**Kick-off: steering servo for small crawlers**

Owners of 1:18 and 1:24 radio-controlled crawlers stall their steering against rocks and lose room to brackets. We want a strong micro servo that bolts straight to the front axle. We expect to sell 1,500 a year.

**Axle.** Two M2 screws run parallel to the output shaft, 9.3 mm below its axis, one 3.3 mm to one side of it and the other 14.5 mm to the other side. They need threaded ears 3 mm thick with tips of 1.8 mm radius. The ears' front faces lie 16.4 mm behind the tip of the output spline.

**Horn.** Standard micro 25-tooth spline, 4.94 mm across, 3.2 mm proud, with an M2.5 screw. The outermost hole is at 15 mm.

**Room.** 26 mm wide, 13.5 mm high and 31 mm long, not counting ears, spline and lead. Mass with lead: 25 g at most.

**Performance at 8.4 V**
- Stall torque 1.42 N·m.
- 60° in 0.06 s unloaded.
- 0.3 N·m held without a time limit at 40 °C.
- Travel of at least 80° each way, since owners set their horns differently.
- No more than 2° of free play at the horn.

**Receiver.** 5.0 to 8.4 V, pulses at 330 Hz with neutral at 1520 µs, three-pin plug at 2.54 mm pitch, lead at least 150 mm long.

**Environment.** Mud, snow and puddles. It must survive ten minutes under 100 mm of water.

**Service.** A workshop must be able to change the gears and keep the case.

**Cost.** Unit cost below $40, with no more than $5,000 for all dedicated tooling. Processes and suppliers are open.

## Design

**A narrow window for the gear ratio**

Stall torque and speed pull against each other, so I start with them. The height limit of 13.5 mm sets the motor. A 12 mm motor would leave 0.75 mm a side, but a sealed joint takes nearly 1 mm: a lip of 0.31 mm, and 0.65 mm outside it for the seal and the cover's wall. I take a coreless motor of 10 × 12 mm and keep the case 12 mm high.

Its winding has 1.6 Ω and gives 1.78 mN·m/A. With bridge, shunt and lead the circuit has 1.76 Ω, so 8.4 V drives 4.8 A and 8.5 mN·m at stall. If a greased train passes 71%, 1.42 N·m needs at least 236:1. At 44,500 rpm, 60° in 0.06 s allows at most 267:1.

Three meshes would need 6.2:1 each. With 0.3 mm module and eight-tooth pinions, that means 50-tooth wheels of 15 mm pitch diameter, which exceed the height. Six-tooth pinions would shrink the wheels, but their 1.44 mm root circle leaves only 0.11 mm of steel round a 1.22 mm bore. Four meshes fit: 6:29, 8:31, 8:31 and 9:30, or 242:1. A finer module in the fast stages would give more ratio, but I don't need it, and with one module two hobs cut all eight gears.

Beyond the motor pinion, the gears stack on two axes 5.85 mm apart. The lower and upper gears run on a fixed 1.2 mm pin, and the centre gear runs on the output axis. The largest wheels are 9.6 mm across in a room 10 mm high. Motor and position sensor lie side by side behind the gears, which keeps the unit short.

**What a stalled horn does to the gears**

The last mesh carries 1.42 N·m / 4.5 mm = 316 N, or 348 N along the 25° line of action. With 4.2 mm of face width the last pinion's flanks would reach an estimated 2,550 MPa, 6% over the static pitting limit, and there is no clutch. So the mesh gets 5 mm, which makes 2,550 × √(4.2/5) = 2,340 MPa, 3% under the limit if the load spreads evenly. The last three meshes are case-hardened 16MnCr5. I estimate 1,090 MPa at the last pinion's roots, against a static strength near 2,200. The first mesh sees only 8.5 mN·m / 0.9 mm = 9.4 N, so it is brass on brass. Its flanks still see about 1,070 MPa, and brass starts to yield near 550 there, so both gears must become hardened steel.

Every wheel but the output gear's sits on its pinion's turned-down teeth, which carry the torque. Laser spots on the flush rear seam keep the two steel wheels there; the brass one is held by its press alone.

**Holding a short output shaft**

At stall the horn adds 95 N at 15 mm. With both forces in line, the front bearing takes 348 × 3.1/6.3 + 95 × 9.6/6.3, about 320 N. That is over twice the static rating of any ball bearing that fits. A bronze bush with 1.17 mm of working length takes it at 55 MPa.

At the rear I could let the sensor's 1 mm shaft carry the output gear. It would see about 227 N when the horn pulls the other way, and even 1 mm from its support that would make 227 N·mm / 0.098 mm³ = 2,300 MPa. So a bronze plate right behind the teeth carries a 2.48 mm hub instead, at about 120 MPa. The sensor shaft turns with the output: its knurled tip bites into an acetal plug, which leaves no play. It is also the centre gear's axle, borne in a bush in the deck and in the output gear's hub.

The plate also holds the travel stop. A 1.5 mm dowel in the output gear runs in an arc slot and meets its ends near 99.5°, inside the sensor's 210° track. A stall there puts 490 N on the dowel and about 560 N on the hub. Two legs of bronze between bore and slot, each 0.825 mm wide and 1 mm thick, carry that at about 350 MPa. Hard strip yields near 450, but this leaves out bending and the notches at the slot's ends; they must be worked out, and may ask for a thicker plate.

**A case that seals without moulds**

The tooling limit settles the process. One die-casting tool would use it up, so the three case pieces are milled from 6061-T6 and anodised. Gears are hobbed and the output bush is turned, so neither needs a mould; the 25° hob and the broaches for the wheels' bores do count as dedicated tooling. Milling asks for rounded room ends and for seats that can be cut in one set-up, so the rooms are racetracks.

The middle case has a lip at each end. Front and rear covers leave 0.35 mm seams, and a 0.5 mm O-ring cord stretched round each lip is squeezed there. Another O-ring seals the shaft, one sits under each screw head, and a rubber grommet seals the lead. Four M1.4 × 20 screws clamp everything from the rear.

The axle's ears are part of the middle case. The horn's 95 N acts 16.3 mm ahead of their middle, which makes 1.55 N·m. Shared by two sections of at least 3.6 × 3 mm above the holes, that is 144 MPa against a yield of about 275. Across the holes, 1.6 × 3 mm would see up to 323 MPa, so the middle case must become 7075-T6 unless the clamped faces prove to take enough off.

**Board, wires and heat**

A 20.6 × 9.6 × 0.8 mm board lies across the rear. It is soldered straight to the motor's tags, so no motor wires are needed. An adhesive disc insulates it and takes the load off the tags. Its far end rests on a post of the middle case. Three thin wires with a loop of slack reach the sensor, and the 170 mm lead is bonded in its grommet.

Glue would tie the motor, and the pinion bonded to it, to the case for good. So the motor is clamped: a 1.5 mm rubber pad, squeezed to 1.1 mm between rear cover and board, presses it on its seat with an estimated 15 N. A peg of the middle case stands in the board's notch and keeps board and motor from turning. Thermal grease fills the 0.04 mm gap round the motor. At 0.8 W/(m·K) over some 200 mm², it costs a motor that gives off 0.8 W only about 0.2 K.

Holding 0.3 N·m takes at most 0.3 / (242 × 0.00178) = 0.70 A, or 0.8 W. At an estimated 45 K/W the winding rises 35 K. A full stall puts 4.8² × 1.6 = 37 W into it, so the firmware must cut the current back within 0.3 s.

**Putting it together and opening it again**

The deck bush, gear pin and sensor go into the middle case first. The motor follows from the rear, greased round its can, with its pinion, disc and board. From the front come a shim, the lower, centre and upper gears, a second shim, the plate and the output gear, which is pushed on the sensor's knurl at mid-travel. The front cover goes on with bush and shaft seal, then the rear cover with lead and rubber pad, and the screws.

To change gears, the workshop takes out the four screws, lifts the front cover and pulls the output gear off the knurl. The rest lifts out.

The motor pinion is changed together with the motor. The workshop works the grommet's rim out of its slot, slides the rear cover back along the lead, unsolders the sensor's three wires and draws out motor and board. It then unsolders the two tags, peels the board off the disc and solders it to a new motor, which comes with pinion and disc.

**Check against the brief**

- Axle, horn, plug and lead: met. Screws 9.3 mm below the shaft, 3.3 and 14.5 mm aside; ears 3 mm thick, 1.8 mm in radius, 16.4 mm behind the tip; 25 teeth, 4.94 mm across, 3.2 mm proud, M2.5; 2.54 mm pitch; lead 170 mm, at least 150 asked.
- Pulses and supply range: to be tested, once the firmware exists.
- Room: met, 23 × 12 × 28.8 mm including the grommet's rim, within 26 × 13.5 × 31 mm.
- Mass: to be weighed. I calculate about 24 g of the 25 g, without the board's components and grease.
- Stall torque: to be tested. I calculate 1.46 N·m, a margin of only 3%, which a winding 8 K warmer uses up; the ratio must then rise. The torque rests on grease and on a motor that is strong for its size, so I measure a sample first. At 5.0 V I expect 0.87 N·m.
- Speed: 0.054 s calculated; to be tested.
- Holding 0.3 N·m at 40 °C: to be tested, with the winding expected near 75 °C.
- Travel: met, 99.5° to each stop against 80°; the firmware has yet to set the planned 90° each way.
- Free play: to be tested. With 0.08 mm in each mesh it comes to 1.4°.
- Mud, snow and ten minutes under 100 mm of water: to be tested.
- Gear change: met. The output gear and the three compound gears lift out, and the motor pinion is swapped together with the clamped motor, at the price of five solder joints. The case is kept.
- Cost: not costed; $40 a unit and $5,000 of tooling both need quotes. Milling without moulds, one gear module and catalogue pins, seals and screws serve it.

At full stall the last pinion's flanks stay only 3% under the static pitting limit, and only if the load spreads evenly over their 5 mm. Owners will stall it and there is no clutch, so before release the load's spread must be worked out and the flanks inspected after a run of stalls; if they fail, the mesh must widen.

Other weak spots stay open. The 1.2 mm pin spans 10.1 mm, 0.8 mm more than a 4.2 mm mesh would ask, and so bends more. It relies on the stiff pinion round it to share the bending, so their shares must be calculated and a stall test must prove it. Small bores may shift in hardening, and some pinions may fail the plug gauge; tight ones must be lapped and wide ones replaced. Turning steadily against a quarter of stall torque is limited to about two minutes. The firmware, still to be written, must protect the motor.

design.py (build123d, millimetres) builds the pieces and their assembly, and ends with product, the parts list, where each made piece names the folder of its shop programs. Its other words: bodies: what moves as one, the first standing still; joins: how the copies of a body hold; joints: a tree, each at 0 in the pose drawn; couples: gears, screws, belts and cables; cables: drawn only; order: each copy with the way it comes from, and how far; show: about six seconds of the product at work; stands: false if it is held, hung or bolted down; mounted: what a wall, door or bench holds; part_of: the larger machine; yearly: how many are made in a year; spec: the ratings, loads, sizes and flows of such a product; drives: what moves each axis; tools: tool points with their payload. Part 1 of 2:

FILE: design.py
"""Direct-mount micro steering servo: 23 x 12 x 28.3 mm, 24 g, 1.42 N m at 8.4 V.

Pieces are drawn with Z along the shafts, toward the spline, X across the width, toward the output end, and Y up.
Levels are heights above the rear face.
"""

import math
from collections import namedtuple

from build123d import *


# Case
WIDTH, THICK, LENGTH = 23, 12, 28.3
CORNER_R = 1
REAR_SEAM, FRONT_SEAM, SEAM_GAP = 8, 18, 0.35  # the gap squeezes the case seals by 28%
REAR_FACE, MID_REAR = REAR_SEAM - SEAM_GAP / 2, REAR_SEAM + SEAM_GAP / 2
MID_FRONT, FRONT_FACE = FRONT_SEAM - SEAM_GAP / 2, FRONT_SEAM + SEAM_GAP / 2
ROOM_X = (WIDTH - THICK) / 2  # centres of the round ends of rooms, lips and seals
ROOM_R, FRONT_ROOM_R, REAR_ROOM_R = 5, 4.9, 5.1
LIP_R, REAR_LIP_H, LIP_PLAY, REAR_LIP_PLAY = 5.35, 1, 0.03, 0.05  # the front lip locates cover and bearing plate
REBATE_R, REAR_REBATE_R, REAR_REBATE_DEPTH = LIP_R + LIP_PLAY, LIP_R + REAR_LIP_PLAY, REAR_LIP_H - SEAM_GAP
REAR_FLOOR = 0.8
LEAD_IN, CHAMFER, MOUTH = 0.1, 0.15, 0.3  # chamfers, each as large as its wall allows
REAR_CHAMFER, NOTCH_DEPTH = 0.3, 0.8

# Front face
PAD_L, PAD_W, PAD_H, PAD_FILLET = 21.3, 8.8, 0.8, 0.8
FRONT_CHAMFER, FRONT_CHAMFER_ANGLE = 0.8, 30
SCALLOP_X, SCALLOP_PITCH, SCALLOP_Y = -3.95, 4.3, 4.85
SCALLOP_D, SCALLOP_DEPTH, SCALLOP_SLOPE, SCALLOP_RUN = 3.175, 0.75, 25, 2.5  # 1/8 in ball mill
SCALLOP_XS = [SCALLOP_X + k * SCALLOP_PITCH for k in (-1, 0, 1)]
BEVEL_R, BEVEL_DEPTH, BEVEL_SLOPE = 4.1, 0.7, 30
BEVEL_FOOT_R = BEVEL_R + BEVEL_DEPTH / math.tan(math.radians(BEVEL_SLOPE))
DIMPLE_D, DIMPLE_RING_R, DIMPLE_COUNT = 1.587, 3.8, 8  # 1/16 in ball mill
DIMPLE_DEPTH, DEEP_DIMPLE_DEPTH, DEEP_DIMPLES = 0.12, 0.45, (2, 7)

# Lugs
LUG_X, LUG_Y, LUG_R = 8.9, -9.3, 1.8
LUG_REAR, LUG_T, LUG_FILLET = 12.1, 3, 1.2
LUG_THREAD, LUG_PITCH = 2, 0.4  # M2 axle screws

# Case screws, M1.4 x 20 with the JCIS No. 0 type 3 pan head
SCREW_D, SCREW_PITCH, SCREW_L, HEAD_D, HEAD_H, SCREW_INSET = 1.4, 0.3, 20, 2.5, 0.8, 1.25
SCREW_X, SCREW_Y = WIDTH / 2 - SCREW_INSET, THICK / 2 - SCREW_INSET
NOTCH_R = HEAD_D / 2 + 0.1
NOTCH = SCREW_INSET + NOTCH_R
SCREW_CLEAR_D, SCREW_THREAD_DEPTH, SCREW_DRILL_DEPTH = 1.5, 3.3, 4.2
SCREW_SEAL_CORD, SCREW_SEAL_D, SCREW_SEAL_DEPTH = 0.3, 1.9, 0.35

# Gear train, 242:1. Pinions are shifted out and turned under size by the relief, so that their tips keep a land; wheels are shifted in.
Stage = namedtuple("Stage", "pinion wheel angle shift relief face")
Gear = namedtuple("Gear", "teeth angle shift tip_d root_d")
MODULE, TOOTH_THINNING = 0.3, 0.01
FIRST = Stage(pinion=6, wheel=29, angle=20, shift=0.65, relief=0.15, face=0.6)
SECOND = Stage(pinion=8, wheel=31, angle=25, shift=0.5, relief=0.1, face=0.7)
THIRD = Stage(pinion=8, wheel=31, angle=25, shift=0.5, relief=0.1, face=1.5)
LAST = Stage(pinion=9, wheel=30, angle=25, shift=0.5, relief=0.1, face=5)  # keeps the flanks under their pitting limit at stall
OUTPUT_X = 5.6
PIN_X = OUTPUT_X - MODULE * (LAST.pinion + LAST.wheel) / 2
MOTOR_X = PIN_X - MODULE * (FIRST.pinion + FIRST.wheel) / 2
DECK, PLATE_T = 16, 1
WHEEL_GAP, PLATE_GAP, END_FLOAT = 0.3, 0.2, 0.03  # overlapping wheels stay 0.18 apart at the ends of their float
THRUST_D, THRUST_H = 1.9, 0.07  # plain rings at the pinions' ends keep the teeth off their neighbours
SHIM_D, SHIM_T = 2.2, 0.1  # one at each end of the pin, picked to keep the float; the output gear's teeth pass its rim
LOWER_LEVEL = DECK + SHIM_T + END_FLOAT + THRUST_H
CENTRE_LEVEL = LOWER_LEVEL + FIRST.face + WHEEL_GAP
UPPER_LEVEL = CENTRE_LEVEL + SECOND.face + WHEEL_GAP
PLATE_LEVEL = UPPER_LEVEL + THIRD.face + PLATE_GAP
OUTPUT_LEVEL = PLATE_LEVEL + PLATE_T + END_FLOAT + THRUST_H
CEILING = OUTPUT_LEVEL + LAST.face + THRUST_H + END_FLOAT + SHIM_T
RUN_PLAY, SLIP, PRESS, TOOL_R = 0.02, 0.02, 0.02, 0.2
PIN_D, PIN_L, PIN_SEAT, PIN_MOUTH = 1.2, 12.6, 0.8, 0.35  # pressed into the deck; the cover finds it 0.45 off its place
PIN_SEAT_D, PIN_HOLE_D, PIN_HOLE_LEVEL = PIN_D - PRESS, PIN_D + SLIP, DECK - PIN_SEAT + PIN_L + 0.05
BORE_REACH, BORE_RELIEF_D = 5.8, 1.25  # beyond the sizing cutter's reach, the long pinion's bore is drilled larger
STUB_DEPTH, STUB_CLEAR = 0.3, 0.05  # the wheels are keyed on their pinions' teeth, turned down to this height

# Output shaft: micro 25T servo spline, 4.94 across, with an M2.5 horn screw
SPLINE_TEETH, SPLINE_D, SPLINE_ROOT_D, SPLINE_PROUD, SPLINE_L, SPLINE_CHAMFER = 25, 4.94, 4.42, 3.2, 3.1, 0.35
SPLINE_LAND, RELIEF_D, RELIEF_W = 0.07, 4.38, 0.5  # the teeth run out in a groove inside the cover's lip
HORN_THREAD, HORN_PITCH, HORN_SINK_D = 2.5, 0.45, 2.8
HORN_THREAD_DEPTH, HORN_DRILL_DEPTH, HORN_R = 4.2, 5.2, 15
OUTPUT_L = LENGTH + SPLINE_PROUD - OUTPUT_LEVEL
SHAFT_HOLE_D, SHAFT_LIP = 5.2, 0.4
SHAFT_SEAL_CORD, SHAFT_SEAL_D, SHAFT_SEAL_W = 0.5, 5.78, 0.65
BUSH_BORE, BUSH_D, JOURNAL_PLAY = 5, 6.4, 0.03  # bronze, since stall would dent any ball bearing that fits
BUSH_LEVEL, SEAL_LEVEL = OUTPUT_LEVEL + LAST.face + END_FLOAT, LENGTH - SHAFT_LIP - SHAFT_SEAL_W
BUSH_L, JOURNAL_END = SEAL_LEVEL - BUSH_LEVEL, SEAL_LEVEL - OUTPUT_LEVEL
JOURNAL_D = BUSH_BORE - JOURNAL_PLAY  # bare; spline and seal land are 4.96 over their nickel, and pass the bush
SHOULDER_D = 3.9

# Bearing plate: it carries the output gear right behind its teeth, and takes the stop pin
PLATE_R, PLATE_BORE = REBATE_R - SLIP, 2.5  # the wall between bore and stop slot bears the hub when the pin is at its stop
PILOT_R, PILOT_H, PILOT_FROM, PILOT_TO = ROOM_R - LIP_PLAY, 0.5, -5.5, 7.8  # its two ends drop into the lip
HUB_D, HUB_L = PLATE_BORE - RUN_PLAY, OUTPUT_LEVEL - PLATE_LEVEL
WINDOW_R, WINDOW_X = 3.9, -2.1
STOP_PIN_D, STOP_PIN_L, STOP_PIN_R = 1.5, 4, 2.9
STOP_HOLE_D, STOP_HOLE_DEPTH = STOP_PIN_D + SLIP, STOP_PIN_L - HUB_L
STOP_SLOT_W, STOP_END_ANGLE = 1.65, 98
TRAVEL = 90  # each way; the stop pin meets the end of its slot 10 degrees further on

# Potentiometer. Its shaft is the centre gear's axle, borne in the deck bush and in the output gear's hub;
# ahead of that its knurled tip bites into an acetal plug, which turns it without play and takes no side load.
POT_SHAFT_D, DECK_BUSH_D, DECK_BUSH_L = 1, 3, 1.5
DECK_SEAT_D, AXLE_HOLE_D = DECK_BUSH_D - PRESS, POT_SHAFT_D + RUN_PLAY
POT_LEVEL, POT_SIDE, POT_H, POT_R, POT_NOSE_D, POT_NOSE_H = 14, 7, 3.2, 1.3, 2, 0.3
KNURL_D, KNURL_L, KNURL_TEETH, KNURL_DEPTH = 0.93, 2.4, 12, 0.06
DRIVE_SEAT_D, DRIVE_PRESS, DRIVE_L, DRIVE_HOLE_D, DRIVE_HOLE_DEPTH = 1.8, 0.08, 3.5, 0.85, 2.6
POT_SEAT_DEPTH, POT_HOLE_D, NECK_W, GLUE_GAP = 2.4, 2.1, 5, 0.08
POT_ROOM_L, POT_ROOM_W, POT_ROOM_R = 8.2, 8.8, 2.1
POT_TAG_X, POT_TAG_PITCH, POT_TAG_L = 3.2, 1.5, 1.2

# Coreless motor
MOTOR_LEVEL, MOTOR_D, MOTOR_L, MOTOR_SHAFT_D = 14.9, 10, 12, 0.8
MOTOR_GAP = 0.08  # filled with thermal grease, so that the motor can be drawn out
MOTOR_NOSE_D, MOTOR_NOSE_H = 3.5, 0.7
MOTOR_TAG_Y, MOTOR_TAG_DS, MOTOR_TAG_L = 3.3, (0.9, 0.7), 1.3  # the plus tag is too thick for the board's other hole
MOTOR_PINION_LEVEL, MOTOR_PINION_L = 15.8, 1.7
NOSE_HOLE_D, MOTOR_PINION_BORE = MOTOR_NOSE_D + SLIP, MOTOR_SHAFT_D + SLIP

# Board, lead and seals
SHEET_T, SHEET_R, SHEET_END, DISC_D, DISC_HOLE_D = 0.1, 4.2, 4.8, 9.8, 1.1  # films on both sides of the board
BOARD_R, BOARD_T, BOARD_LEVEL = 4.8, 0.8, MOTOR_LEVEL - MOTOR_L - SHEET_T
MOTOR_PAD_D, MOTOR_PAD_T = 3.5, BOARD_LEVEL - BOARD_T - REAR_FLOOR - SHEET_T  # a 3 x 1.5 rubber disc, as the rear cover squeezes it
TAG_PLAY, LEAD_HOLE_D, WIRE_HOLE_D, LEAD_HOLE_PITCH = 0.15, 0.8, 0.6, 1.3
POST_X, POST_R, POST_W = 9.25, 4.95, 4.4  # carries the board's far end, beside the lead
PEG_D, PEG_H, PEG_PLAY = 1.6, 0.7, 0.1  # stands in the board's notch, and so clocks board and motor
PEG_X, POT_ROOM_X = ROOM_X + POST_R, POST_X - POT_ROOM_L / 2
LEDGE_R, LEDGE_LEVEL = 4.5, BOARD_LEVEL - BOARD_T - 0.15  # keeps the board on its post
LEAD_X, CORE_D = 7, 1.1
SLOT_L, SLOT_W, GROMMET_RIM, GROMMET_FLANGE, GROMMET_SQUEEZE = 4.8, 2.6, 0.4, 0.5, 0.1
GROMMET_COLLAR = 1  # the lead is bonded in the grommet, whose collar leads a pull into the rear cover
WIRE_D, WIRE_BEND, WIRE_LOOP = 0.5, 1.6, 3.6  # the sensor's wires lie in a loop, long enough to solder with the motor drawn out
CASE_SEAL_CORD = 0.5
PLUG_L, PLUG_W, PLUG_H, PLUG_PITCH = 14, 7.9, 2.6, 2.54  # JR servo plug

AXIS_HEIGHT = LUG_R - LUG_Y
SERVO = Plane(origin=(LENGTH, 0, AXIS_HEIGHT), x_dir=(0, -1, 0), z_dir=(-1, 0, 0))
UP = (Align.CENTER, Align.CENTER, Align.MIN)
DOWN = (Align.CENTER, Align.CENTER, Align.MAX)
OVER, HALF_TURN = (180, 0, 0), (0, 0, 180)
SCREWS = [(sx * SCREW_X, sy * SCREW_Y) for sx, sy in ((1, 1), (-1, 1), (-1, -1), (1, -1))]
LUGS = [(sx * LUG_X, LUG_Y) for sx in (1, -1)]
MOTOR_TAGS = [(MOTOR_X, s * MOTOR_TAG_Y) for s in (1, -1)]
POT_TAGS = [(POT_TAG_X, k * POT_TAG_PITCH) for k in (1, 0, -1)]
LEAD_HOLES = [(LEAD_X, k * LEAD_HOLE_PITCH) for k in (1, 0, -1)]


def pair(stage):
    """The pinion and the wheel of a stage."""
    sides = ((stage.pinion, stage.shift, stage.relief), (stage.wheel, -stage.shift, 0))
    return [Gear(z, stage.angle, x, MODULE * (z + 2 + 2 * x) - relief, MODULE * (z - 2.5 + 2 * x)) for z, x, relief in sides]


MOTOR_PINION, LOWER_WHEEL = pair(FIRST)
LOWER_PINION, CENTRE_WHEEL = pair(SECOND)
CENTRE_PINION, UPPER_WHEEL = pair(THIRD)
UPPER_PINION, OUTPUT_WHEEL = pair(LAST)


def polar(r, degrees, x=0):
    return x + r * math.cos(math.radians(degrees)), r * math.sin(math.radians(degrees))


DIMPLES = [(*polar(DIMPLE_RING_R, 360 * k / DIMPLE_COUNT, OUTPUT_X), DEEP_DIMPLE_DEPTH if k in DEEP_DIMPLES else DIMPLE_DEPTH) for k in range(DIMPLE_COUNT)]


# ---- Outlines ----

def case_outline():
    with BuildSketch() as s:
        RectangleRounded(WIDTH, THICK, CORNER_R)
    return s.sketch


def racetrack(r):
    with BuildSketch() as s:
        SlotCenterToCenter(2 * ROOM_X, 2 * r)
    return s.sketch


def lug_outline(root_r=LUG_FILLET):
    """The middle case at the level of its lugs: their outer sides run on from the end faces."""
    root = Vector(WIDTH / 2, CORNER_R - THICK / 2)
    reach = root - Vector(LUG_X, LUG_Y)
    touch = math.degrees(math.atan2(reach.Y, reach.X) - math.acos(LUG_R / reach.length))
    outer = Vector(LUG_X, LUG_Y) + Vector(polar(LUG_R, touch))
    with BuildSketch() as s:
        with BuildLine():
            Polyline(root, outer)
            ThreePointArc(outer, (LUG_X, LUG_Y - LUG_R), (LUG_X - LUG_R, LUG_Y))
            Polyline((LUG_X - LUG_R, LUG_Y), (LUG_X - LUG_R, root.Y), root)
        make_face()
        mirror(about=Plane.YZ)
        add(case_outline())
        fillet([v for v in s.vertices() if abs(v.Y + THICK / 2) < 1e-6], root_r)
    return s.sketch


def pad_outline():
    """The raised pad of the front cover, with the band that the scallops part into ribs."""
    with BuildSketch() as s:
        SlotOverall(PAD_L, PAD_W)
        with Locations((SCALLOP_X, 0)):
            Rectangle(2 * (SCALLOP_PITCH - PAD_FILLET), THICK)
        fillet([v for v in s.vertices() if abs(v.Y) < THICK / 2 - 1 and abs(abs(v.X - SCALLOP_X) - SCALLOP_PITCH + PAD_FILLET) < 1e-6], PAD_FILLET)
    return s.sketch


def stop_slot():
    with BuildSketch() as s:
        SlotArc(Edge.make_three_point_arc(*[polar(STOP_PIN_R, a, OUTPUT_X) for a in (-STOP_END_ANGLE, 0, STOP_END_ANGLE)]), STOP_SLOT_W)
    return s.sketch


def plate_window():
    with BuildSketch() as s:
        with Locations(((WINDOW_X - ROOM_X) / 2, 0)):
            SlotCenterToCenter(WINDOW_X + ROOM_X, 2 * WINDOW_R)
    return s.sketch


def pot_seat():
    with BuildSketch() as s:
        with Locations((OUTPUT_X, 0)):
            RectangleRounded(POT_SIDE + GLUE_GAP, POT_SIDE + GLUE_GAP, POT_R)
    return s.sketch


def pot_room():
    with BuildSketch() as s:
        with Locations((POT_ROOM_X, 0)):
            RectangleRounded(POT_ROOM_L, POT_ROOM_W, POT_ROOM_R)
    return s.sketch


def post_outline():
    with BuildSketch() as s:
        with Locations((ROOM_X, 0)):
            Circle(POST_R)
        with Locations((POST_X, 0)):
            Rectangle(POST_R, POST_W, align=(Align.MIN, Align.CENTER), mode=Mode.INTERSECT)
        fillet(s.vertices().filter_by(lambda v: abs(v.Y) > 1), TOOL_R)
    return s.sketch


def rear_face_outline():
    """The case with its corners cut back for the screw heads."""
    with BuildSketch() as s:
        add(case_outline())
        with GridLocations(WIDTH, THICK, 2, 2):
            RectangleRounded(2 * NOTCH, 2 * NOTCH, NOTCH_R, mode=Mode.SUBTRACT)
    return s.sketch


def sheet_outline():
    with BuildSketch() as s:
        SlotCenterToCenter(2 * ROOM_X, 2 * SHEET_R)
        split(bisect_by=Plane.YZ.offset(SHEET_END), keep=Keep.BOTTOM)
        fillet(s.vertices().group_by(Axis.X)[-1], CORNER_R)
    return s.sketch


def tooth_gaps(gear):
    """The gaps of an involute gear that has a tooth on +X."""
    teeth, alpha = gear.teeth, math.radians(gear.angle)
    pitch_r = MODULE * teeth / 2
    base_r, root_r, top_r = pitch_r * math.cos(alpha), gear.root_d / 2, gear.tip_d / 2 + 0.01
    thickness = MODULE * (math.pi / 2 + 2 * gear.shift * math.tan(alpha)) - TOOTH_THINNING

    def half_gap(r):
        roll = math.acos(min(base_r / r, 1))
        return math.degrees(math.pi / teeth - thickness / (2 * pitch_r) - math.tan(alpha) + alpha + math.tan(roll) - roll)

    radii = [base_r + (top_r - base_r) * (k / 4) ** 1.5 for k in range(5)]
    with BuildSketch() as gap:
        with BuildLine():
            for side in (1, -1):
                flank = Spline([polar(r, side * half_gap(r)) for r in radii])
                Line(polar(root_r, side * half_gap(root_r)), flank @ 0)
                Line(flank @ 1, (top_r + MODULE, 0))
            ThreePointArc(*[polar(root_r, k * half_gap(root_r)) for k in (-1, 0, 1)])
        make_face()
    with BuildSketch() as gaps:
        with PolarLocations(0, teeth, 180 / teeth):
            add(gap.sketch)
    return gaps.sketch


def stub_d(pinion):
    return pinion.root_d + 2 * STUB_DEPTH


def keyed_bore(pinion):
    """The hole of a wheel, in the shape of its pinion's turned-down teeth; it centres on their tips."""
    with BuildSketch() as s:
        Circle(stub_d(pinion) / 2)
        add(tooth_gaps(pinion), mode=Mode.SUBTRACT)
        Circle(pinion.root_d / 2 + STUB_CLEAR)
    return s.sketch


def spline_groove(k):
    """Three corners of the spline's groove k, counted from +X: tip, root, tip."""
    pitch, land = 360 / SPLINE_TEETH, math.degrees(2 * SPLINE_LAND / SPLINE_D)
    return [polar(d / 2, k * pitch + side * (pitch - land) / 2) for d, side in ((SPLINE_D + SLIP, -1), (SPLINE_ROOT_D, 0), (SPLINE_D + SLIP, 1))]


def turned(points):
    """A section through Z, from (radius, height) corners; a third number rounds that corner."""
    with BuildSketch(Plane.XZ) as s:
        Polygon(*[p[:2] for p in points], align=None)
        for r, z, size in (p for p in points if len(p) > 2):
            fillet(s.vertices().sort_by_distance((r, z, 0))[0], size)
    return s.sketch


def drill_point(d):
    return d / 2 / math.tan(math.radians(59))


def tapped_hole(d, pitch, thread, drilled):
    """A blind thread that goes down from the origin, with the drilled hole under it."""
    core = (d - pitch) / 2
    with BuildPart() as p:
        revolve(turned([(0, 0), (0, -drilled - drill_point(2 * core)), (core, -drilled), (core, -thread), (d / 2, -thread), (d / 2, 0)]), Axis.Z)
    return p.part


def mouth(d, size):
    """The 45 degree lead-in of a bore that goes down from the origin."""
    with BuildPart() as p:
        Cone(d / 2 - LEAD_IN, d / 2 + size, size + LEAD_IN, align=DOWN)
    return p.part


# ---- Case ----

def make_front_cover():
    top = LENGTH - FRONT_FACE
    with BuildPart() as scallop:
        revolve(turned([(0, -SCALLOP_RUN), (SCALLOP_D / 2, -SCALLOP_RUN), (SCALLOP_D / 2, 0), (0, 0)]), Axis.Z)
        Sphere(SCALLOP_D / 2, arc_size1=0, align=UP)
    with BuildPart() as p:
        extrude(case_outline(), top)
        chamfer(p.edges().group_by(Axis.Z)[-1], FRONT_CHAMFER, FRONT_CHAMFER / math.tan(math.radians(FRONT_CHAMFER_ANGLE)), reference=p.faces().sort_by(Axis.Z)[-1])
        # raised pad, its bevelled end, scallops and dimples
        with BuildSketch(Plane.XY.offset(top)):
            Rectangle(WIDTH + 2, THICK + 2)
            add(pad_outline(), mode=Mode.SUBTRACT)
        extrude(amount=-PAD_H, mode=Mode.SUBTRACT)
        with BuildSketch(Plane.YZ.offset(OUTPUT_X)):
            Polygon((BEVEL_FOOT_R, top - BEVEL_DEPTH), (2 * BEVEL_FOOT_R - BEVEL_R, top), (BEVEL_R, top), align=None)
        revolve(axis=Axis((OUTPUT_X, 0, 0), (0, 0, -1)), revolution_arc=180, mode=Mode.SUBTRACT)
        with Locations(*[(OUTPUT_X, side * BEVEL_FOOT_R, top) for side in (1, -1)]):
            Cone(0, BEVEL_FOOT_R - BEVEL_R, BEVEL_DEPTH, align=DOWN, mode=Mode.SUBTRACT)
        with Locations(*[Location((x, side * SCALLOP_Y, top + SCALLOP_D / 2 - SCALLOP_DEPTH), (side * (90 - SCALLOP_SLOPE), 0, 90)) for x in SCALLOP_XS for side in (1, -1)]):
            add(scallop.part, mode=Mode.SUBTRACT)
        with Locations(*[(x, y, top + DIMPLE_D / 2 - depth) for x, y, depth in DIMPLES]):
            Sphere(DIMPLE_D / 2, rotation=(90, 0, 0), mode=Mode.SUBTRACT)
        # rebate for the bearing plate and the lip that clamps it, and gear room
        extrude(racetrack(REBATE_R), PLATE_LEVEL + PLATE_T - FRONT_FACE, mode=Mode.SUBTRACT)
        chamfer(p.faces().sort_by(Axis.Z)[0].inner_wires()[0].edges(), CHAMFER)
        extrude(racetrack(FRONT_ROOM_R), CEILING - FRONT_FACE, mode=Mode.SUBTRACT)
        # seat of the bush, seal groove and shaft hole
        with Locations((OUTPUT_X, 0)):
            Cylinder(BUSH_D / 2, SEAL_LEVEL - FRONT_FACE, align=UP, mode=Mode.SUBTRACT)
            Cylinder(SHAFT_SEAL_D / 2, top - SHAFT_LIP, align=UP, mode=Mode.SUBTRACT)
            Cylinder(SHAFT_HOLE_D / 2, top, align=UP, mode=Mode.SUBTRACT)
        with Locations((PIN_X, 0)):
            Cylinder(PIN_HOLE_D / 2, PIN_HOLE_LEVEL - FRONT_FACE, align=UP, mode=Mode.SUBTRACT)
        for x, d, size in ((OUTPUT_X, BUSH_D, LEAD_IN), (PIN_X, PIN_HOLE_D, PIN_MOUTH)):
            with Locations(Location((x, 0, CEILING - FRONT_FACE), OVER)):
                add(mouth(d, size), mode=Mode.SUBTRACT)
        with Locations(*[Location((x, y, 0), OVER) for x, y in SCREWS]):
            add(tapped_hole(SCREW_D, SCREW_PITCH, SCREW_THREAD_DEPTH, SCREW_DRILL_DEPTH), mode=Mode.SUBTRACT)
            add(mouth(SCREW_D, LEAD_IN), mode=Mode.SUBTRACT)
    return p.part


def make_middle_case():
    def level(z):
        return Plane.XY.offset(z - MID_REAR)

    rear, front = MID_REAR - REAR_LIP_H, PLATE_LEVEL
    with BuildPart() as p:
        extrude(case_outline(), MID_FRONT - MID_REAR)
        extrude(level(LUG_REAR) * lug_outline(), LUG_T)
        extrude(level(rear) * racetrack(LIP_R), front - rear)
        chamfer(p.edges().group_by(Axis.Z)[-1], LEAD_IN)
        # gear deck, with the seats of pin, bush and motor nose
        extrude(level(DECK) * racetrack(ROOM_R), front - DECK, mode=Mode.SUBTRACT)
        with Locations(level(DECK)):
            with Locations((PIN_X, 0)):
                Cylinder(PIN_SEAT_D / 2, PIN_SEAT, align=DOWN, mode=Mode.SUBTRACT)
                add(mouth(PIN_SEAT_D, LEAD_IN), mode=Mode.SUBTRACT)
            with Locations((OUTPUT_X, 0)):
                Cylinder(DECK_SEAT_D / 2, DECK_BUSH_L, align=DOWN, mode=Mode.SUBTRACT)
                add(mouth(DECK_SEAT_D, MOUTH), mode=Mode.SUBTRACT)
                Hole(POT_HOLE_D / 2)
            with Locations((MOTOR_X, 0)):
                Hole(NOSE_HOLE_D / 2)
        # motor bore, room for the wires, and the square seat of the potentiometer
        with Locations(level(rear)):
            with Locations((MOTOR_X, 0)):
                Cylinder((MOTOR_D + MOTOR_GAP) / 2, MOTOR_LEVEL - rear, align=UP, mode=Mode.SUBTRACT)
            Box(2 * ROOM_X, NECK_W, POT_LEVEL - POT_SEAT_DEPTH - rear, align=UP, mode=Mode.SUBTRACT)
        extrude(level(rear) * pot_room(), POT_LEVEL - POT_SEAT_DEPTH - rear, mode=Mode.SUBTRACT)
        extrude(level(POT_LEVEL) * pot_seat(), -POT_SEAT_DEPTH, mode=Mode.SUBTRACT)
        for z, d, size in ((rear, MOTOR_D + MOTOR_GAP, LEAD_IN), (MOTOR_LEVEL, NOSE_HOLE_D, MOUTH)):
            with Locations(level(z) * Location((MOTOR_X, 0, 0), OVER)):
                add(mouth(d, size), mode=Mode.SUBTRACT)
        # post and peg for the board
        extrude(level(BOARD_LEVEL) * post_outline(), rear - BOARD_LEVEL)
        with BuildSketch(level(BOARD_LEVEL)):
            with Locations((PEG_X, 0)):
                Circle(PEG_D / 2)
            add(post_outline(), mode=Mode.INTERSECT)
        extrude(amount=-PEG_H)
        with Locations(*SCREWS):
            Hole(SCREW_CLEAR_D / 2)
        with Locations(*LUGS):
            Hole(LUG_THREAD / 2)
            with Locations(Location((0, 0, LUG_REAR - MID_REAR), OVER), (0, 0, LUG_REAR + LUG_T - MID_REAR)):
                add(mouth(LUG_THREAD, LEAD_IN), mode=Mode.SUBTRACT)
    return p.part


def make_rear_cover():
    with BuildPart() as p:
        extrude(rear_face_outline(), NOTCH_DEPTH)
        chamfer(p.edges().group_by(Axis.Z)[0], REAR_CHAMFER)
        extrude(Plane.XY.offset(NOTCH_DEPTH) * case_outline(), REAR_FACE - NOTCH_DEPTH)
        extrude(Plane.XY.offset(REAR_FACE) * racetrack(REAR_REBATE_R), -REAR_REBATE_DEPTH, mode=Mode.SUBTRACT)
        chamfer(p.faces().sort_by(Axis.Z)[-1].inner_wires()[0].edges(), CHAMFER)
        extrude(Plane.XY.offset(REAR_FLOOR) * racetrack(LEDGE_R), REAR_FACE, mode=Mode.SUBTRACT)
        extrude(Plane.XY.offset(LEDGE_LEVEL) * racetrack(REAR_ROOM_R), REAR_FACE, mode=Mode.SUBTRACT)
        with BuildSketch():
            with Locations((LEAD_X, 0)):
                SlotOverall(SLOT_L, SLOT_W, rotation=90)
        extrude(amount=REAR_FLOOR, mode=Mode.SUBTRACT)
        with Locations(*[Location((x, y, NOTCH_DEPTH), OVER) for x, y in SCREWS]):
            CounterBoreHole(SCREW_CLEAR_D / 2, SCREW_SEAL_D / 2, SCREW_SEAL_DEPTH)
    return p.part


def make_bearing_plate():
    with BuildPart() as p:
        extrude(racetrack(PLATE_R), PLATE_T)
        extrude(racetrack(PILOT_R), -PILOT_H)
        chamfer(p.edges().group_by(Axis.Z)[0] + p.edges().group_by(Axis.Z)[-1], MOUTH)
        with Locations(((PILOT_FROM + PILOT_TO) / 2, 0)):
            Box(PILOT_TO - PILOT_FROM, THICK, PILOT_H, align=DOWN, mode=Mode.SUBTRACT)
        with Locations((OUTPUT_X, 0, PLATE_T)):
            Hole(PLATE_BORE / 2)
            add(mouth(PLATE_BORE, LEAD_IN), mode=Mode.SUBTRACT)
        # the rear countersink clears the ends of the centre pinion's teeth
        with Locations(Location((OUTPUT_X, 0, 0), OVER)):
            add(mouth(PLATE_BORE, CHAMFER), mode=Mode.SUBTRACT)
        extrude(stop_slot(), PLATE_T, both=True, mode=Mode.SUBTRACT)
        extrude(plate_window(), PLATE_T, both=True, mode=Mode.SUBTRACT)
    return p.part


BUSH_R = (BUSH_D - SLIP) / 2
BUSH_BLANK = [(BUSH_R, 0), (BUSH_R, BUSH_L - LEAD_IN), (BUSH_R - LEAD_IN, BUSH_L)]


def make_output_bush():
    """Its rear face takes the output gear's thrust; its front face closes the seal groove."""
    bore = BUSH_BORE / 2
    with BuildPart() as p:
        revolve(turned([(bore, CHAMFER), (bore + CHAMFER, 0), *BUSH_BLANK, (bore, BUSH_L)]), Axis.Z)
    return p.part


# ---- Gears ----

def wheel(gear, face, pinion):
    """A wheel that is pressed on its pinion; the countersink leads it on and clears the pinion's shoulder."""
    sink = stub_d(pinion) / 2 + CHAMFER
    with BuildPart() as p:
        Cylinder(gear.tip_d / 2, face, align=UP)
        with Locations((0, 0, face)):
            Cone(0, sink, sink, align=DOWN, mode=Mode.SUBTRACT)
        extrude(keyed_bore(pinion), face, mode=Mode.SUBTRACT)
        extrude(tooth_gaps(gear), face, mode=Mode.SUBTRACT)
    return p.part


def pinion_blank(gear, rear, stub, shoulder, teeth, front):
    """The turned outside of a pinion, from the levels of its rear end, its wheel's two faces, its teeth's end and its front end.

    Z 0 is the shoulder. The stub ends flush with the wheel, so that the two meet in a closed seam.
    """
    ring, seat, tip = THRUST_D / 2, (stub_d(gear) + PRESS) / 2, gear.tip_d / 2
    hub = [(ring, stub, TOOL_R)] if stub - rear > 2 * TOOL_R else []
    points = [(ring, rear), *hub, (seat, stub), (seat, shoulder, TOOL_R), (tip, shoulder), (tip, teeth), (ring, front)]
    return [(r, z - shoulder, *more) for r, z, *more in points]


def pinion(gear, blank, bore):
    """The teeth run on through the stub, where they key the wheel."""
    rear, front = blank[0][1], blank[-1][1]
    with BuildPart() as p:
        revolve(turned([(bore / 2, rear + LEAD_IN), (bore / 2 + LEAD_IN, rear), *blank, (bore / 2, front)]), Axis.Z)
        extrude(Plane.XY.offset(rear) * tooth_gaps(gear), front - rear, mode=Mode.SUBTRACT)
        if front - rear > BORE_REACH:
            with Locations((0, 0, rear)):
                Cylinder(BORE_RELIEF_D / 2, front - rear - BORE_REACH, align=UP, mode=Mode.SUBTRACT)
    return p.part


LOWER_TOP, CENTRE_TOP, UPPER_TOP, OUTPUT_TOP = LOWER_LEVEL + FIRST.face, CENTRE_LEVEL + SECOND.face, UPPER_LEVEL + THIRD.face, OUTPUT_LEVEL + LAST.face
UPPER_END = UPPER_LEVEL - THRUST_H
LOWER_BLANK = pinion_blank(LOWER_PINION, LOWER_LEVEL - THRUST_H, LOWER_LEVEL, LOWER_TOP, UPPER_END - END_FLOAT - THRUST_H, UPPER_END - END_FLOAT)
CENTRE_BLANK = pinion_blank(CENTRE_PINION, DECK + END_FLOAT, CENTRE_LEVEL, CENTRE_TOP, UPPER_TOP + END_FLOAT, PLATE_LEVEL - END_FLOAT)
UPPER_BLANK = pinion_blank(UPPER_PINION, UPPER_END, UPPER_LEVEL, UPPER_TOP, OUTPUT_TOP, OUTPUT_TOP + THRUST_H)
MOTOR_TIP_R = MOTOR_PINION.tip_d / 2
MOTOR_BLANK = [(MOTOR_TIP_R, 0), (MOTOR_TIP_R, MOTOR_PINION_L - CHAMFER), (MOTOR_TIP_R - CHAMFER, MOTOR_PINION_L)]


def make_lower_wheel():
    return wheel(LOWER_WHEEL, FIRST.face, LOWER_PINION)


def make_centre_wheel():
    return wheel(CENTRE_WHEEL, SECOND.face, CENTRE_PINION)


def make_upper_wheel():
    return wheel(UPPER_WHEEL, THIRD.face, UPPER_PINION)


def make_lower_pinion():
    return pinion(LOWER_PINION, LOWER_BLANK, PIN_D + RUN_PLAY)


def make_centre_pinion():
    return pinion(CENTRE_PINION, CENTRE_BLANK, AXLE_HOLE_D)


def make_upper_pinion():
    return pinion(UPPER_PINION, UPPER_BLANK, PIN_D + RUN_PLAY)


def make_motor_pinion():
    return pinion(MOTOR_PINION, MOTOR_BLANK, MOTOR_PINION_BORE)


def output_front(stock=0):
    """The turned outside of the output gear, from the spline's tip: spline and seal land, journal, wheel."""
    spline, journal = SPLINE_D / 2, JOURNAL_D / 2 + stock
    return [(spline - SPLINE_CHAMFER, OUTPUT_L), (spline, OUTPUT_L - SPLINE_CHAMFER), (spline, JOURNAL_END + LEAD_IN), (journal, JOURNAL_END),
            (journal, LAST.face), (OUTPUT_WHEEL.tip_d / 2, LAST.face)]


def output_rear(stock=0):
    """The same from the rear end: hub, thrust shoulder, wheel."""
    hub = HUB_D / 2 + stock
    return [(hub - CHAMFER, -HUB_L), (hub, CHAMFER - HUB_L), (hub, -THRUST_H), (SHOULDER_D / 2, -THRUST_H), (SHOULDER_D / 2 + THRUST_H, 0), (OUTPUT_WHEEL.tip_d / 2, 0)]


def make_output_gear():
    with BuildPart() as p:
        revolve(turned([(0, -HUB_L), *output_rear(), *output_front()[::-1], (0, OUTPUT_L)]), Axis.Z)
        extrude(tooth_gaps(OUTPUT_WHEEL), LAST.face, mode=Mode.SUBTRACT)
        # spline, and the groove that it runs out in
        with BuildSketch(Plane.XY.offset(OUTPUT_L - SPLINE_L)):
            Circle(SPLINE_D)
            Circle(RELIEF_D / 2, mode=Mode.SUBTRACT)
        extrude(amount=-RELIEF_W, mode=Mode.SUBTRACT)
        with BuildSketch(Plane.XY.offset(OUTPUT_L)):
            with PolarLocations(0, SPLINE_TEETH):
                Polygon(*spline_groove(0), (SPLINE_D, 0), align=None)
        extrude(amount=-SPLINE_L, mode=Mode.SUBTRACT)
        with Locations((0, 0, OUTPUT_L)):
            add(tapped_hole(HORN_THREAD, HORN_PITCH, HORN_THREAD_DEPTH, HORN_DRILL_DEPTH), mode=Mode.SUBTRACT)
            Cone(0, HORN_SINK_D / 2, HORN_SINK_D / 2, align=DOWN, mode=Mode.SUBTRACT)
        # seat of the drive plug, bearing of the potentiometer's shaft, and hole for the stop pin
        Cylinder(DRIVE_SEAT_D / 2, OUTPUT_L, align=UP, mode=Mode.SUBTRACT)
        Hole(AXLE_HOLE_D / 2)
        with Locations(Location((0, 0, -HUB_L), OVER)):
            add(mouth(AXLE_HOLE_D, CHAMFER), mode=Mode.SUBTRACT)
        with Locations((STOP_PIN_R, 0)):
            Cylinder(STOP_HOLE_D / 2, STOP_HOLE_DEPTH, align=UP, mode=Mode.SUBTRACT)
    return p.part


DRIVE_R = (DRIVE_SEAT_D + DRIVE_PRESS) / 2
DRIVE_BLANK = [(DRIVE_R - CHAMFER, 0), (DRIVE_R, CHAMFER), (DRIVE_R, DRIVE_L)]


def make_drive_plug():
    """Pressed in through the horn's thread; its hole is blind, so it also shuts that way against water."""
    hole = DRIVE_HOLE_D / 2
    with BuildPart() as p:
        revolve(turned([(hole, LEAD_IN), (hole + LEAD_IN, 0), *DRIVE_BLANK, (0, DRIVE_L), (0, DRIVE_HOLE_DEPTH + drill_point(DRIVE_HOLE_D)), (hole, DRIVE_HOLE_DEPTH)]), Axis.Z)
    return p.part


# ---- Electrics ----

def make_board():
    """The bridge stands on +Z, toward the rear cover, so the board's Y points down in the servo.

    On that side a 4 mm spot behind the motor's axis stays bare for the motor pad.
    """
    with BuildPart() as p:
        extrude(racetrack(BOARD_R), BOARD_T)
        for places, d in ((POT_TAGS, WIRE_HOLE_D), (LEAD_HOLES, LEAD_HOLE_D), ([(PEG_X, 0)], PEG_D + PEG_PLAY)):
            with Locations(*places):
                Hole(d / 2)
        for (x, y), d in zip(MOTOR_TAGS, MOTOR_TAG_DS):
            with Locations((x, -y)):
                Hole((d + TAG_PLAY) / 2)
    return p.part


def make_insulating_sheet():
    with BuildPart() as p:
        extrude(sheet_outline(), SHEET_T)
    return p.part


def make_insulating_disc():
    """Adhesive on both sides: it keeps the board's copper off the motor's end, and bonds the two, so that the tags carry no load."""
    with BuildPart() as p:
        Cylinder(DISC_D / 2, SHEET_T, align=UP)
        with Locations(*[(0, y) for _, y in MOTOR_TAGS]):
            Hole(DISC_HOLE_D / 2)
    return p.part


# ---- Bought parts ----

def make_motor_case():
    """Can with its nose, the magnet inside the winding, and the brush cap with two tags; Z 0 is the front face."""
    r, bore = MOTOR_D / 2, (MOTOR_SHAFT_D + 0.04) / 2
    with BuildPart() as p:
        revolve(turned([(0, -MOTOR_L), (r, -MOTOR_L), (r, -0.3), (r - 0.3, 0), (MOTOR_NOSE_D / 2, 0), (MOTOR_NOSE_D / 2, MOTOR_NOSE_H - CHAMFER), (MOTOR_NOSE_D / 2 - CHAMFER, MOTOR_NOSE_H),
                        (bore, MOTOR_NOSE_H), (bore, -8.4), (3.6, -8.4), (3.6, -0.7), (4.4, -0.7), (4.4, -9.6), (1, -9.6), (1, -11.2), (0, -11.2)]), Axis.Z)
        for (_, y), d in zip(MOTOR_TAGS, MOTOR_TAG_DS):
            with Locations((0, y, -MOTOR_L)):
                Cylinder(d / 2, MOTOR_TAG_L, align=DOWN)
    return p.part


def make_motor_rotor():
    """Shaft, commutator and basket winding."""
    r, tip = MOTOR_SHAFT_D / 2, MOTOR_PINION_LEVEL + MOTOR_PINION_L - MOTOR_LEVEL
    with BuildPart() as p:
        revolve(turned([(0, -11.15), (0.8, -11.15), (0.8, -9.3), (4.25, -9.3), (4.25, -1), (3.75, -1), (3.75, -8.7), (1, -8.7), (1, -8.45), (r, -8.45), (r, tip - LEAD_IN), (r - LEAD_IN, tip), (0, tip)]), Axis.Z)
    return p.part


def make_potentiometer_body():
    with BuildPart() as p:
        with BuildSketch():
            RectangleRounded(POT_SIDE, POT_SIDE, POT_R)
        extrude(amount=-POT_H)
        chamfer(p.edges().group_by(Axis.Z)[-1], 0.3)
        Cylinder(POT_NOSE_D / 2, POT_NOSE_H, align=UP)
        with Locations(*[(x - OUTPUT_X, y, -POT_H) for x, y in POT_TAGS]):
            Box(0.3, 0.7, POT_TAG_L, align=DOWN)
        revolve(turned([(0, -2.05), (2.7, -2.05), (2.7, -0.95), (POT_SHAFT_D / 2 + 0.02, -0.95), (POT_SHAFT_D / 2 + 0.02, POT_NOSE_H), (0, POT_NOSE_H)]), Axis.Z, mode=Mode.SUBTRACT)
    return p.part


def make_potentiometer_shaft():
    r, knurl, shoulder = POT_SHAFT_D / 2, KNURL_D / 2, OUTPUT_LEVEL - END_FLOAT - POT_LEVEL
    tip = shoulder + KNURL_L
    with BuildPart() as p:
        revolve(turned([(0, -2), (2.5, -2), (2.5, -1), (r, -1), (r, shoulder - LEAD_IN), (knurl, shoulder), (knurl, tip - MOUTH), (knurl - CHAMFER, tip), (0, tip)]), Axis.Z)
        with BuildSketch(Plane.XY.offset(shoulder)):
            with PolarLocations(knurl, KNURL_TEETH):
                RegularPolygon(KNURL_DEPTH, 4)
        extrude(amount=KNURL_L, mode=Mode.SUBTRACT)
    return p.part


def make_deck_bush():
    with BuildPart() as p:
        Cylinder(DECK_BUSH_D / 2, DECK_BUSH_L, align=UP)
        Hole(AXLE_HOLE_D / 2)
        chamfer(p.edges().filter_by(GeomType.CIRCLE), LEAD_IN)
    return p.part


def make_shim():
    with BuildPart() as p:
        Cylinder(SHIM_D / 2, SHIM_T, align=UP)
        Hole(PIN_D / 2 + END_FLOAT)
    return p.part


def dowel(d, length):
    with BuildPart() as p:
        Cylinder(d / 2, length, align=UP)
        chamfer(p.edges().filter_by(GeomType.CIRCLE), LEAD_IN)
    return p.part


def make_gear_pin():
    return dowel(PIN_D, PIN_L)


def make_stop_pin():
    return dowel(STOP_PIN_D, STOP_PIN_L)


def make_case_screw():
    with BuildPart() as p:
        revolve(turned([(0, -SCREW_L), (SCREW_D / 2 - 0.2, -SCREW_L), (SCREW_D / 2, 0.2 - SCREW_L), (SCREW_D / 2, 0), (HEAD_D / 2, 0), (HEAD_D / 2, HEAD_H, 0.65), (0, HEAD_H)]), Axis.Z)
        with BuildSketch(Plane.XY.offset(HEAD_H)):
            Rectangle(1.3, 0.3)
            Rectangle(0.3, 1.3)
        extrude(amount=-0.5, mode=Mode.SUBTRACT)
    return p.part


def o_ring(groove_d, shaft_d, cord):
    with BuildPart() as p:
        Torus((groove_d + shaft_d) / 4, cord / 2)
    return p.part


def make_shaft_seal():
    return o_ring(SHAFT_SEAL_D, SPLINE_D, SHAFT_SEAL_CORD)


def make_screw_seal():
    return o_ring(SCREW_SEAL_D, SCREW_D, SCREW_SEAL_CORD)


def make_case_seal():
    """An O-ring, stretched round the lip of the middle case."""
    path = racetrack(LIP_R + CASE_SEAL_CORD / 2).wire()
    with BuildPart() as p:
        with BuildSketch(Plane(path @ 0, z_dir=path % 0)):
            Circle(CASE_SEAL_CORD / 2)
        sweep(path=path)
    return p.part


def make_grommet():
    with BuildPart() as p:
        for z, height, more in ((-GROMMET_FLANGE, GROMMET_FLANGE, GROMMET_RIM), (0, REAR_FLOOR, GROMMET_SQUEEZE), (REAR_FLOOR, GROMMET_COLLAR, GROMMET_RIM)):
            with BuildSketch(Plane.XY.offset(z)):
                SlotOverall(SLOT_L + 2 * more, SLOT_W + 2 * more, rotation=90)
            extrude(amount=height)
        chamfer(p.edges().group_by(Axis.Z)[0] + p.edges().group_by(Axis.Z)[-1], 0.3)
        with BuildSketch(Plane.XY.offset(-GROMMET_FLANGE)):
            with GridLocations(0, CORE_D, 1, 3):
                Circle((CORE_D - GROMMET_SQUEEZE) / 2)
            Rectangle(CORE_D / 3, 2 * CORE_D)
        extrude(amount=GROMMET_FLANGE + REAR_FLOOR + GROMMET_COLLAR, mode=Mode.SUBTRACT)
    return p.part


def make_motor_pad():
    """It presses board and motor forward, so that the motor needs no glue."""
    with BuildPart() as p:
        Cylinder(MOTOR_PAD_D / 2, MOTOR_PAD_T, align=UP)
    return p.part


def make_plug():
    """The lead enters at X 0; bevels on two long edges key it in the receiver."""
    with BuildPart() as p:
        Box(PLUG_L, PLUG_W, PLUG_H, align=(Align.MIN, Align.CENTER, Align.MIN))
        chamfer(p.edges().filter_by(Axis.X).group_by(Axis.Z)[0], 0.6)
        with Locations(*[(0, k * PLUG_PITCH, PLUG_H / 2) for k in (1, 0, -1)]):
            Box(3, 1.7, 1.7, mode=Mode.SUBTRACT)
            with Locations((PLUG_L, 0, 0)):
                Box(12, 0.9, 0.9, mode=Mode.SUBTRACT)
            with Locations((PLUG_L - 5, 0, PLUG_H / 2)):
                Box(3, 1.6, 0.8, mode=Mode.SUBTRACT)
    return p.part


# ---- Places ----

def at(x, y, z, turn=(0, 0, 0)):
    return SERVO.location * Location((x, y, z), turn)


def point(x, y, z):
    return list(SERVO.from_local_coords((x, y, z)))


FORWARD, BACKWARD = [-1, 0, 0], [1, 0, 0]

# The 170 mm lead arches away from the rear face on edge, lies in a loop, and turns flat to its plug.
LEAD_ARCH = [(LENGTH + GROMMET_FLANGE, 0, 0), (31.8, 0.7, 13), (36.8, 1, -3), (44.8, -0.5, -16), (51.8, -2.8, -19)]  # x, rise, slope
LOOP_X, LOOP_R, LOOP_GROWTH, LOOP_TOP, LEAD_TAIL = 68.8, 11, 2, 5.2, 12
PLUG_AT = (LOOP_X - LEAD_TAIL, -LEAD_X - 2 * LOOP_R - 1.5 * LOOP_GROWTH, 0)


def lead_core(k):
    """Core k of the flat lead: 1 is signal, 0 plus, -1 ground."""
    way = [(point(LEAD_X, k * LEAD_HOLE_PITCH, BOARD_LEVEL - BOARD_T), BACKWARD)]
    for x, rise, slope in LEAD_ARCH:
        along, up = polar(1, slope)
        way.append(([x - k * CORE_D * up, -LEAD_X, AXIS_HEIGHT + rise + k * CORE_D * along], [along, 0, up]))
    for quarter in range(7):
        dx, dy = polar(1, 90 - 90 * quarter)
        r, height = LOOP_R + LOOP_GROWTH * quarter / 4, max(LOOP_TOP - 1.2 * quarter, 1.5 * CORE_D)
        way.append(([LOOP_X + r * dx, r * dy - LEAD_X - LOOP_R, height + k * CORE_D], [dy, -dx, 0]))
    way.append(([PLUG_AT[0], PLUG_AT[1] + k * PLUG_PITCH, PLUG_H / 2], FORWARD))
    return {"d": CORE_D, "finish": "black plastic", "through": [["case", p, d] for p, d in way]}


def sensor_wire(x, y, colour):
    tag, out, back = POT_LEVEL - POT_H - POT_TAG_L, [0, -1, 0], [0, 1, 0]
    high, low = tag - WIRE_BEND, BOARD_LEVEL + WIRE_BEND
    way = [(0, tag, BACKWARD), (WIRE_BEND, high, out), (WIRE_LOOP, high, out), (WIRE_LOOP + (high - low) / 2, (high + low) / 2, BACKWARD),
           (WIRE_LOOP, low, back), (WIRE_BEND, low, back), (0, BOARD_LEVEL, BACKWARD)]
    return {"d": WIRE_D, "finish": colour + " plastic", "through": [["case", point(x + more, y, z), heading] for more, z, heading in way]}

if __name__ == "__main__":
    case_screw, screw_seal, case_seal, shim = make_case_screw(), make_screw_seal(), make_case_seal(), make_shim()
    assembly = Compound(children=[
        at(0, 0, MID_REAR) * make_middle_case(),  # Middle case-1
        at(0, 0, FRONT_FACE) * make_front_cover(),  # Front cover-1
        at(0, 0, 0) * make_rear_cover(),  # Rear cover-1
        at(OUTPUT_X, 0, OUTPUT_LEVEL) * make_output_gear(),  # Output gear-1
        at(OUTPUT_X + STOP_PIN_R, 0, PLATE_LEVEL) * make_stop_pin(),  # Stop pin-1
        at(OUTPUT_X, 0, OUTPUT_LEVEL) * make_drive_plug(),  # Drive plug-1
        at(0, 0, PLATE_LEVEL) * make_bearing_plate(),  # Bearing plate-1
        at(PIN_X, 0, UPPER_TOP, HALF_TURN) * make_upper_pinion(),  # Upper pinion-1
        at(PIN_X, 0, UPPER_LEVEL, HALF_TURN) * make_upper_wheel(),  # Upper wheel-1
        at(OUTPUT_X, 0, CENTRE_TOP) * make_centre_pinion(),  # Centre pinion-1
        at(OUTPUT_X, 0, CENTRE_LEVEL) * make_centre_wheel(),  # Centre wheel-1
        at(PIN_X, 0, LOWER_TOP) * make_lower_pinion(),  # Lower pinion-1
        at(PIN_X, 0, LOWER_LEVEL) * make_lower_wheel(),  # Lower wheel-1
        at(PIN_X, 0, DECK - PIN_SEAT) * make_gear_pin(),  # Gear pin-1
        *[at(PIN_X, 0, z) * shim for z in (DECK, CEILING - SHIM_T)],  # Shim
        at(MOTOR_X, 0, MOTOR_PINION_LEVEL) * make_motor_pinion(),  # Motor pinion-1
        at(MOTOR_X, 0, MOTOR_LEVEL) * make_motor_case(),  # Motor case-1
        at(MOTOR_X, 0, MOTOR_LEVEL) * make_motor_rotor(),  # Motor rotor-1
        at(OUTPUT_X, 0, POT_LEVEL) * make_potentiometer_body(),  # Potentiometer body-1
        at(OUTPUT_X, 0, POT_LEVEL) * make_potentiometer_shaft(),  # Potentiometer shaft-1
        at(OUTPUT_X, 0, BUSH_LEVEL) * make_output_bush(),  # Output bush-1
        at(OUTPUT_X, 0, DECK - DECK_BUSH_L) * make_deck_bush(),  # Deck bush-1
        at(0, 0, BOARD_LEVEL, OVER) * make_board(),  # Board-1
        at(MOTOR_X, 0, BOARD_LEVEL) * make_insulating_disc(),  # Insulating disc-1
        at(0, 0, REAR_FLOOR) * make_insulating_sheet(),  # Insulating sheet-1
        at(MOTOR_X, 0, REAR_FLOOR + SHEET_T) * make_motor_pad(),  # Motor pad-1
        at(LEAD_X, 0, 0) * make_grommet(),  # Grommet-1
        at(OUTPUT_X, 0, LENGTH - SHAFT_LIP - SHAFT_SEAL_W / 2) * make_shaft_seal(),  # Shaft seal-1
        *[at(0, 0, seam) * case_seal for seam in (FRONT_SEAM, REAR_SEAM)],  # Case seal
        *[at(x, y, NOTCH_DEPTH + SCREW_SEAL_DEPTH / 2) * screw_seal for x, y in SCREWS],  # Screw seal
        *[at(x, y, NOTCH_DEPTH, OVER) * case_screw for x, y in SCREWS],  # Case screw
        Location(PLUG_AT, (0, 0, 180)) * make_plug(),  # Plug-1
    ])

ALUMINIUM, GEAR_STEEL, BRASS, BRONZE, ACETAL = "aluminium 6061-T6", "case-hardening steel 16MnCr5", "brass C360", "phosphor bronze", "acetal (POM)"
CASE = {"material": ALUMINIUM, "finish": "#1a1e25 anodised aluminium"}  # dyed black
NBR = {"material": "rubber NBR", "finish": "black rubber"}
FILM = {"material": "PET", "finish": "#c8801e plastic"}
MOTOR = "coreless DC motor 10 x 12 mm, short-duty servo winding, 8.4 V, 44500 rpm, 1.6 ohm, 1.78 mN m/A"
POTENTIOMETER = "servo potentiometer 5 kohm, 210 degrees, 7 mm square, hardened 1 mm shaft with knurled tip"
STALL = 1.42  # N m


def gear_hinge(name, x, z):
    return {"name": name, "type": "hinge", "on": "case", "moves": name, "at": point(x, 0, z), "axis": FORWARD}


def put(*copies, way, travel=15):
    return {"put": list(copies), "from": way, "travel": travel}


def compound_gear(name):
    return {"group": f"{name} gear", "steps": [{"put": [f"{name} pinion-1"]}, put(f"{name} wheel-1", way=BACKWARD, travel=4)]}


product = {
    "name": "Direct-mount micro steering servo",
    "yearly": 1500,
    "pieces": {
        "Middle case": {"folder": "middle_case", **CASE},
        "Front cover": {"folder": "front_cover", **CASE},
        "Rear cover": {"folder": "rear_cover", **CASE},
        "Bearing plate": {"folder": "bearing_plate", "material": BRONZE, "finish": "bronze"},
        "Output gear": {"folder": "output_gear", "material": GEAR_STEEL, "finish": "bright nickel"},
        "Output bush": {"folder": "output_bush", "material": BRONZE, "finish": "bronze"},
        "Drive plug": {"folder": "drive_plug", "material": ACETAL, "finish": "white plastic"},
        "Upper pinion": {"folder": "upper_pinion", "material": GEAR_STEEL, "finish": "steel"},
        "Upper wheel": {"folder": "upper_wheel", "material": GEAR_STEEL, "finish": "steel"},
        "Centre pinion": {"folder": "centre_pinion", "material": GEAR_STEEL, "finish": "steel"},
        "Centre wheel": {"folder": "centre_wheel", "material": GEAR_STEEL, "finish": "steel"},
        "Lower pinion": {"folder": "lower_pinion", "material": GEAR_STEEL, "finish": "steel"},
        "Lower wheel": {"folder": "lower_wheel", "material": BRASS, "finish": "brass"},
        "Motor pinion": {"folder": "motor_pinion", "material": BRASS, "finish": "brass"},
        "Board": {"folder": "board", "material": "FR4", "finish": "green plastic"},
        "Insulating sheet": {"folder": "insulating_sheet", **FILM},
        "Insulating disc": {"folder": "insulating_disc", **FILM},
        "Motor case": {"bought": MOTOR, "material": "steel", "finish": "nickel", "grams": 4.4},
        "Motor rotor": {"bought": MOTOR, "material": "steel", "finish": "copper", "grams": 0.7},
        "Potentiometer body": {"bought": POTENTIOMETER, "material": "PBT-GF30", "finish": "green plastic", "grams": 0.35},
        "Potentiometer shaft": {"bought": POTENTIOMETER, "material": "stainless steel 420", "finish": "stainless steel", "grams": 0.1},
        "Deck bush": {"bought": "sintered bronze bush 1 x 3 x 1.5, oil filled", "material": "sintered bronze", "finish": "bronze", "grams": 0.06},
        "Shim": {"bought": "shim washer 1.2 x 2.2 x 0.1, hard stainless", "material": "stainless spring steel 301", "finish": "stainless steel", "grams": 0.002},
        "Gear pin": {"bought": "ground gauge pin 1.2 mm, 60 HRC, cut to 12.6", "material": "bearing steel 100Cr6", "finish": "steel", "grams": 0.11},
        "Stop pin": {"bought": "hardened dowel pin ISO 8734 1.5 x 4, 60 HRC", "material": "bearing steel 100Cr6", "finish": "steel", "grams": 0.055},
        "Case screw": {"bought": "pan head screw M1.4 x 20, JCIS No. 0 type 3 head, A2, with locking patch", "material": "stainless steel 304", "finish": "stainless steel", "grams": 0.26,
                       "threads": [{"male": True, "d": SCREW_D, "pitch": SCREW_PITCH, "from": [0, 0, 6 - SCREW_L], "to": [0, 0, -SCREW_L]}]},
        "Shaft seal": {"bought": "O-ring 4.8 x 0.5 NBR 70", **NBR, "grams": 0.01},
        "Case seal": {"bought": "O-ring 17 x 0.5 NBR 70, stretched round its lip", **NBR, "grams": 0.015},
        "Screw seal": {"bought": "O-ring 1.35 x 0.3 NBR 70", **NBR, "grams": 0.001},
        "Grommet": {"bought": "grommet for flat three-core servo lead, NBR", **NBR, "grams": 0.03},
        "Motor pad": {"bought": "rubber disc 3 x 1.5 NBR 70", **NBR, "grams": 0.01},
        "Plug": {"bought": "JR servo plug, 3 sockets at 2.54 mm, crimped on 170 mm of 24 AWG flat lead", "material": "PBT-GF30", "finish": "black plastic", "grams": 2},
    },
    "bodies": {
        "case": ["Middle case-1"],
        "output": ["Output gear-1", "Stop pin-1", "Drive plug-1", "Potentiometer shaft-1"],
        "upper gear": ["Upper pinion-1", "Upper wheel-1"],
        "centre gear": ["Centre pinion-1", "Centre wheel-1"],
        "lower gear": ["Lower pinion-1", "Lower wheel-1"],
        "rotor": ["Motor rotor-1", "Motor pinion-1"],
    },
    "joins": [
        ["Motor pinion-1", "Motor rotor-1", "glue"],  # retaining compound
        ["Lower wheel-1", "Lower pinion-1", "press"],
        ["Centre wheel-1", "Centre pinion-1", "weld"],  # this pair and the next drive through their keyed bores; laser spots on the flush rear seam keep the wheel on
        ["Upper wheel-1", "Upper pinion-1", "weld"],
        ["Stop pin-1", "Output gear-1", "glue"],  # retaining compound
        ["Drive plug-1", "Output gear-1", "press"],
        ["Potentiometer shaft-1", "Drive plug-1", "press"],
        ["Output bush-1", "Front cover-1", "glue"],  # retaining compound, since a press would close its thin bore
        ["Deck bush-1", "Middle case-1", "press"],
        ["Gear pin-1", "Middle case-1", "press"],
        ["Motor pad-1", "Insulating sheet-1", "glue"],  # it clamps the motor, which a workshop can draw out
        ["Potentiometer body-1", "Middle case-1", "glue"],
        ["Board-1", "Motor case-1", "solder"],
        ["Insulating disc-1", "Motor case-1", "glue"],
        ["Board-1", "Insulating disc-1", "glue"],
        ["Insulating sheet-1", "Rear cover-1", "glue"],
        ["Grommet-1", "Rear cover-1", "snap"],
    ],
    "joints": [
        {**gear_hinge("output", OUTPUT_X, BUSH_LEVEL), "range": [-TRAVEL, TRAVEL]},
        gear_hinge("upper gear", PIN_X, OUTPUT_LEVEL),
        gear_hinge("centre gear", OUTPUT_X, UPPER_LEVEL),  # it runs on the potentiometer's shaft; its angle is counted from the case
        gear_hinge("lower gear", PIN_X, CENTRE_LEVEL),
        gear_hinge("rotor", MOTOR_X, MOTOR_LEVEL),
    ],
    "couples": [
        {"follows": "upper gear", "drive": "output", "ratio": -LAST.wheel / LAST.pinion, "between": ["Upper pinion-1", "Output gear-1"]},
        {"follows": "centre gear", "drive": "upper gear", "ratio": -THIRD.wheel / THIRD.pinion, "between": ["Centre pinion-1", "Upper wheel-1"]},
        {"follows": "lower gear", "drive": "centre gear", "ratio": -SECOND.wheel / SECOND.pinion, "between": ["Lower pinion-1", "Centre wheel-1"]},
        {"follows": "rotor", "drive": "lower gear", "ratio": -FIRST.wheel / FIRST.pinion, "between": ["Motor pinion-1", "Lower wheel-1"]},
    ],
    # Winding, bridge, shunt and lead are 1.76 ohm; the greased train, at a friction of 0.1, passes 71%.
    # At 1.78 mN m/A x 242 x 0.71, 5.0 V gives 2.8 A and 0.87 N m, and 8.4 V gives 4.8 A and 1.46 N m. Unloaded, 60 degrees take 0.091 s and 0.054 s.
    # The rated load is lifted with 1.15 A (2 W, for two minutes on end) and held for good with 0.55 A (0.5 W, 23 K), as friction then helps.
    "drives": [{"joint": "output", "by": ["Motor case-1", "Motor rotor-1"], "rated": STALL / 4, "peak": STALL, "speed": 1090, "brake": False}],
    # The load hangs on the outer hole of a horn, which is not drawn
    "tools": [{"on": "Output gear-1", "at": point(OUTPUT_X, -HORN_R, LENGTH + SPLINE_PROUD), "payload_kg": 2.4}],
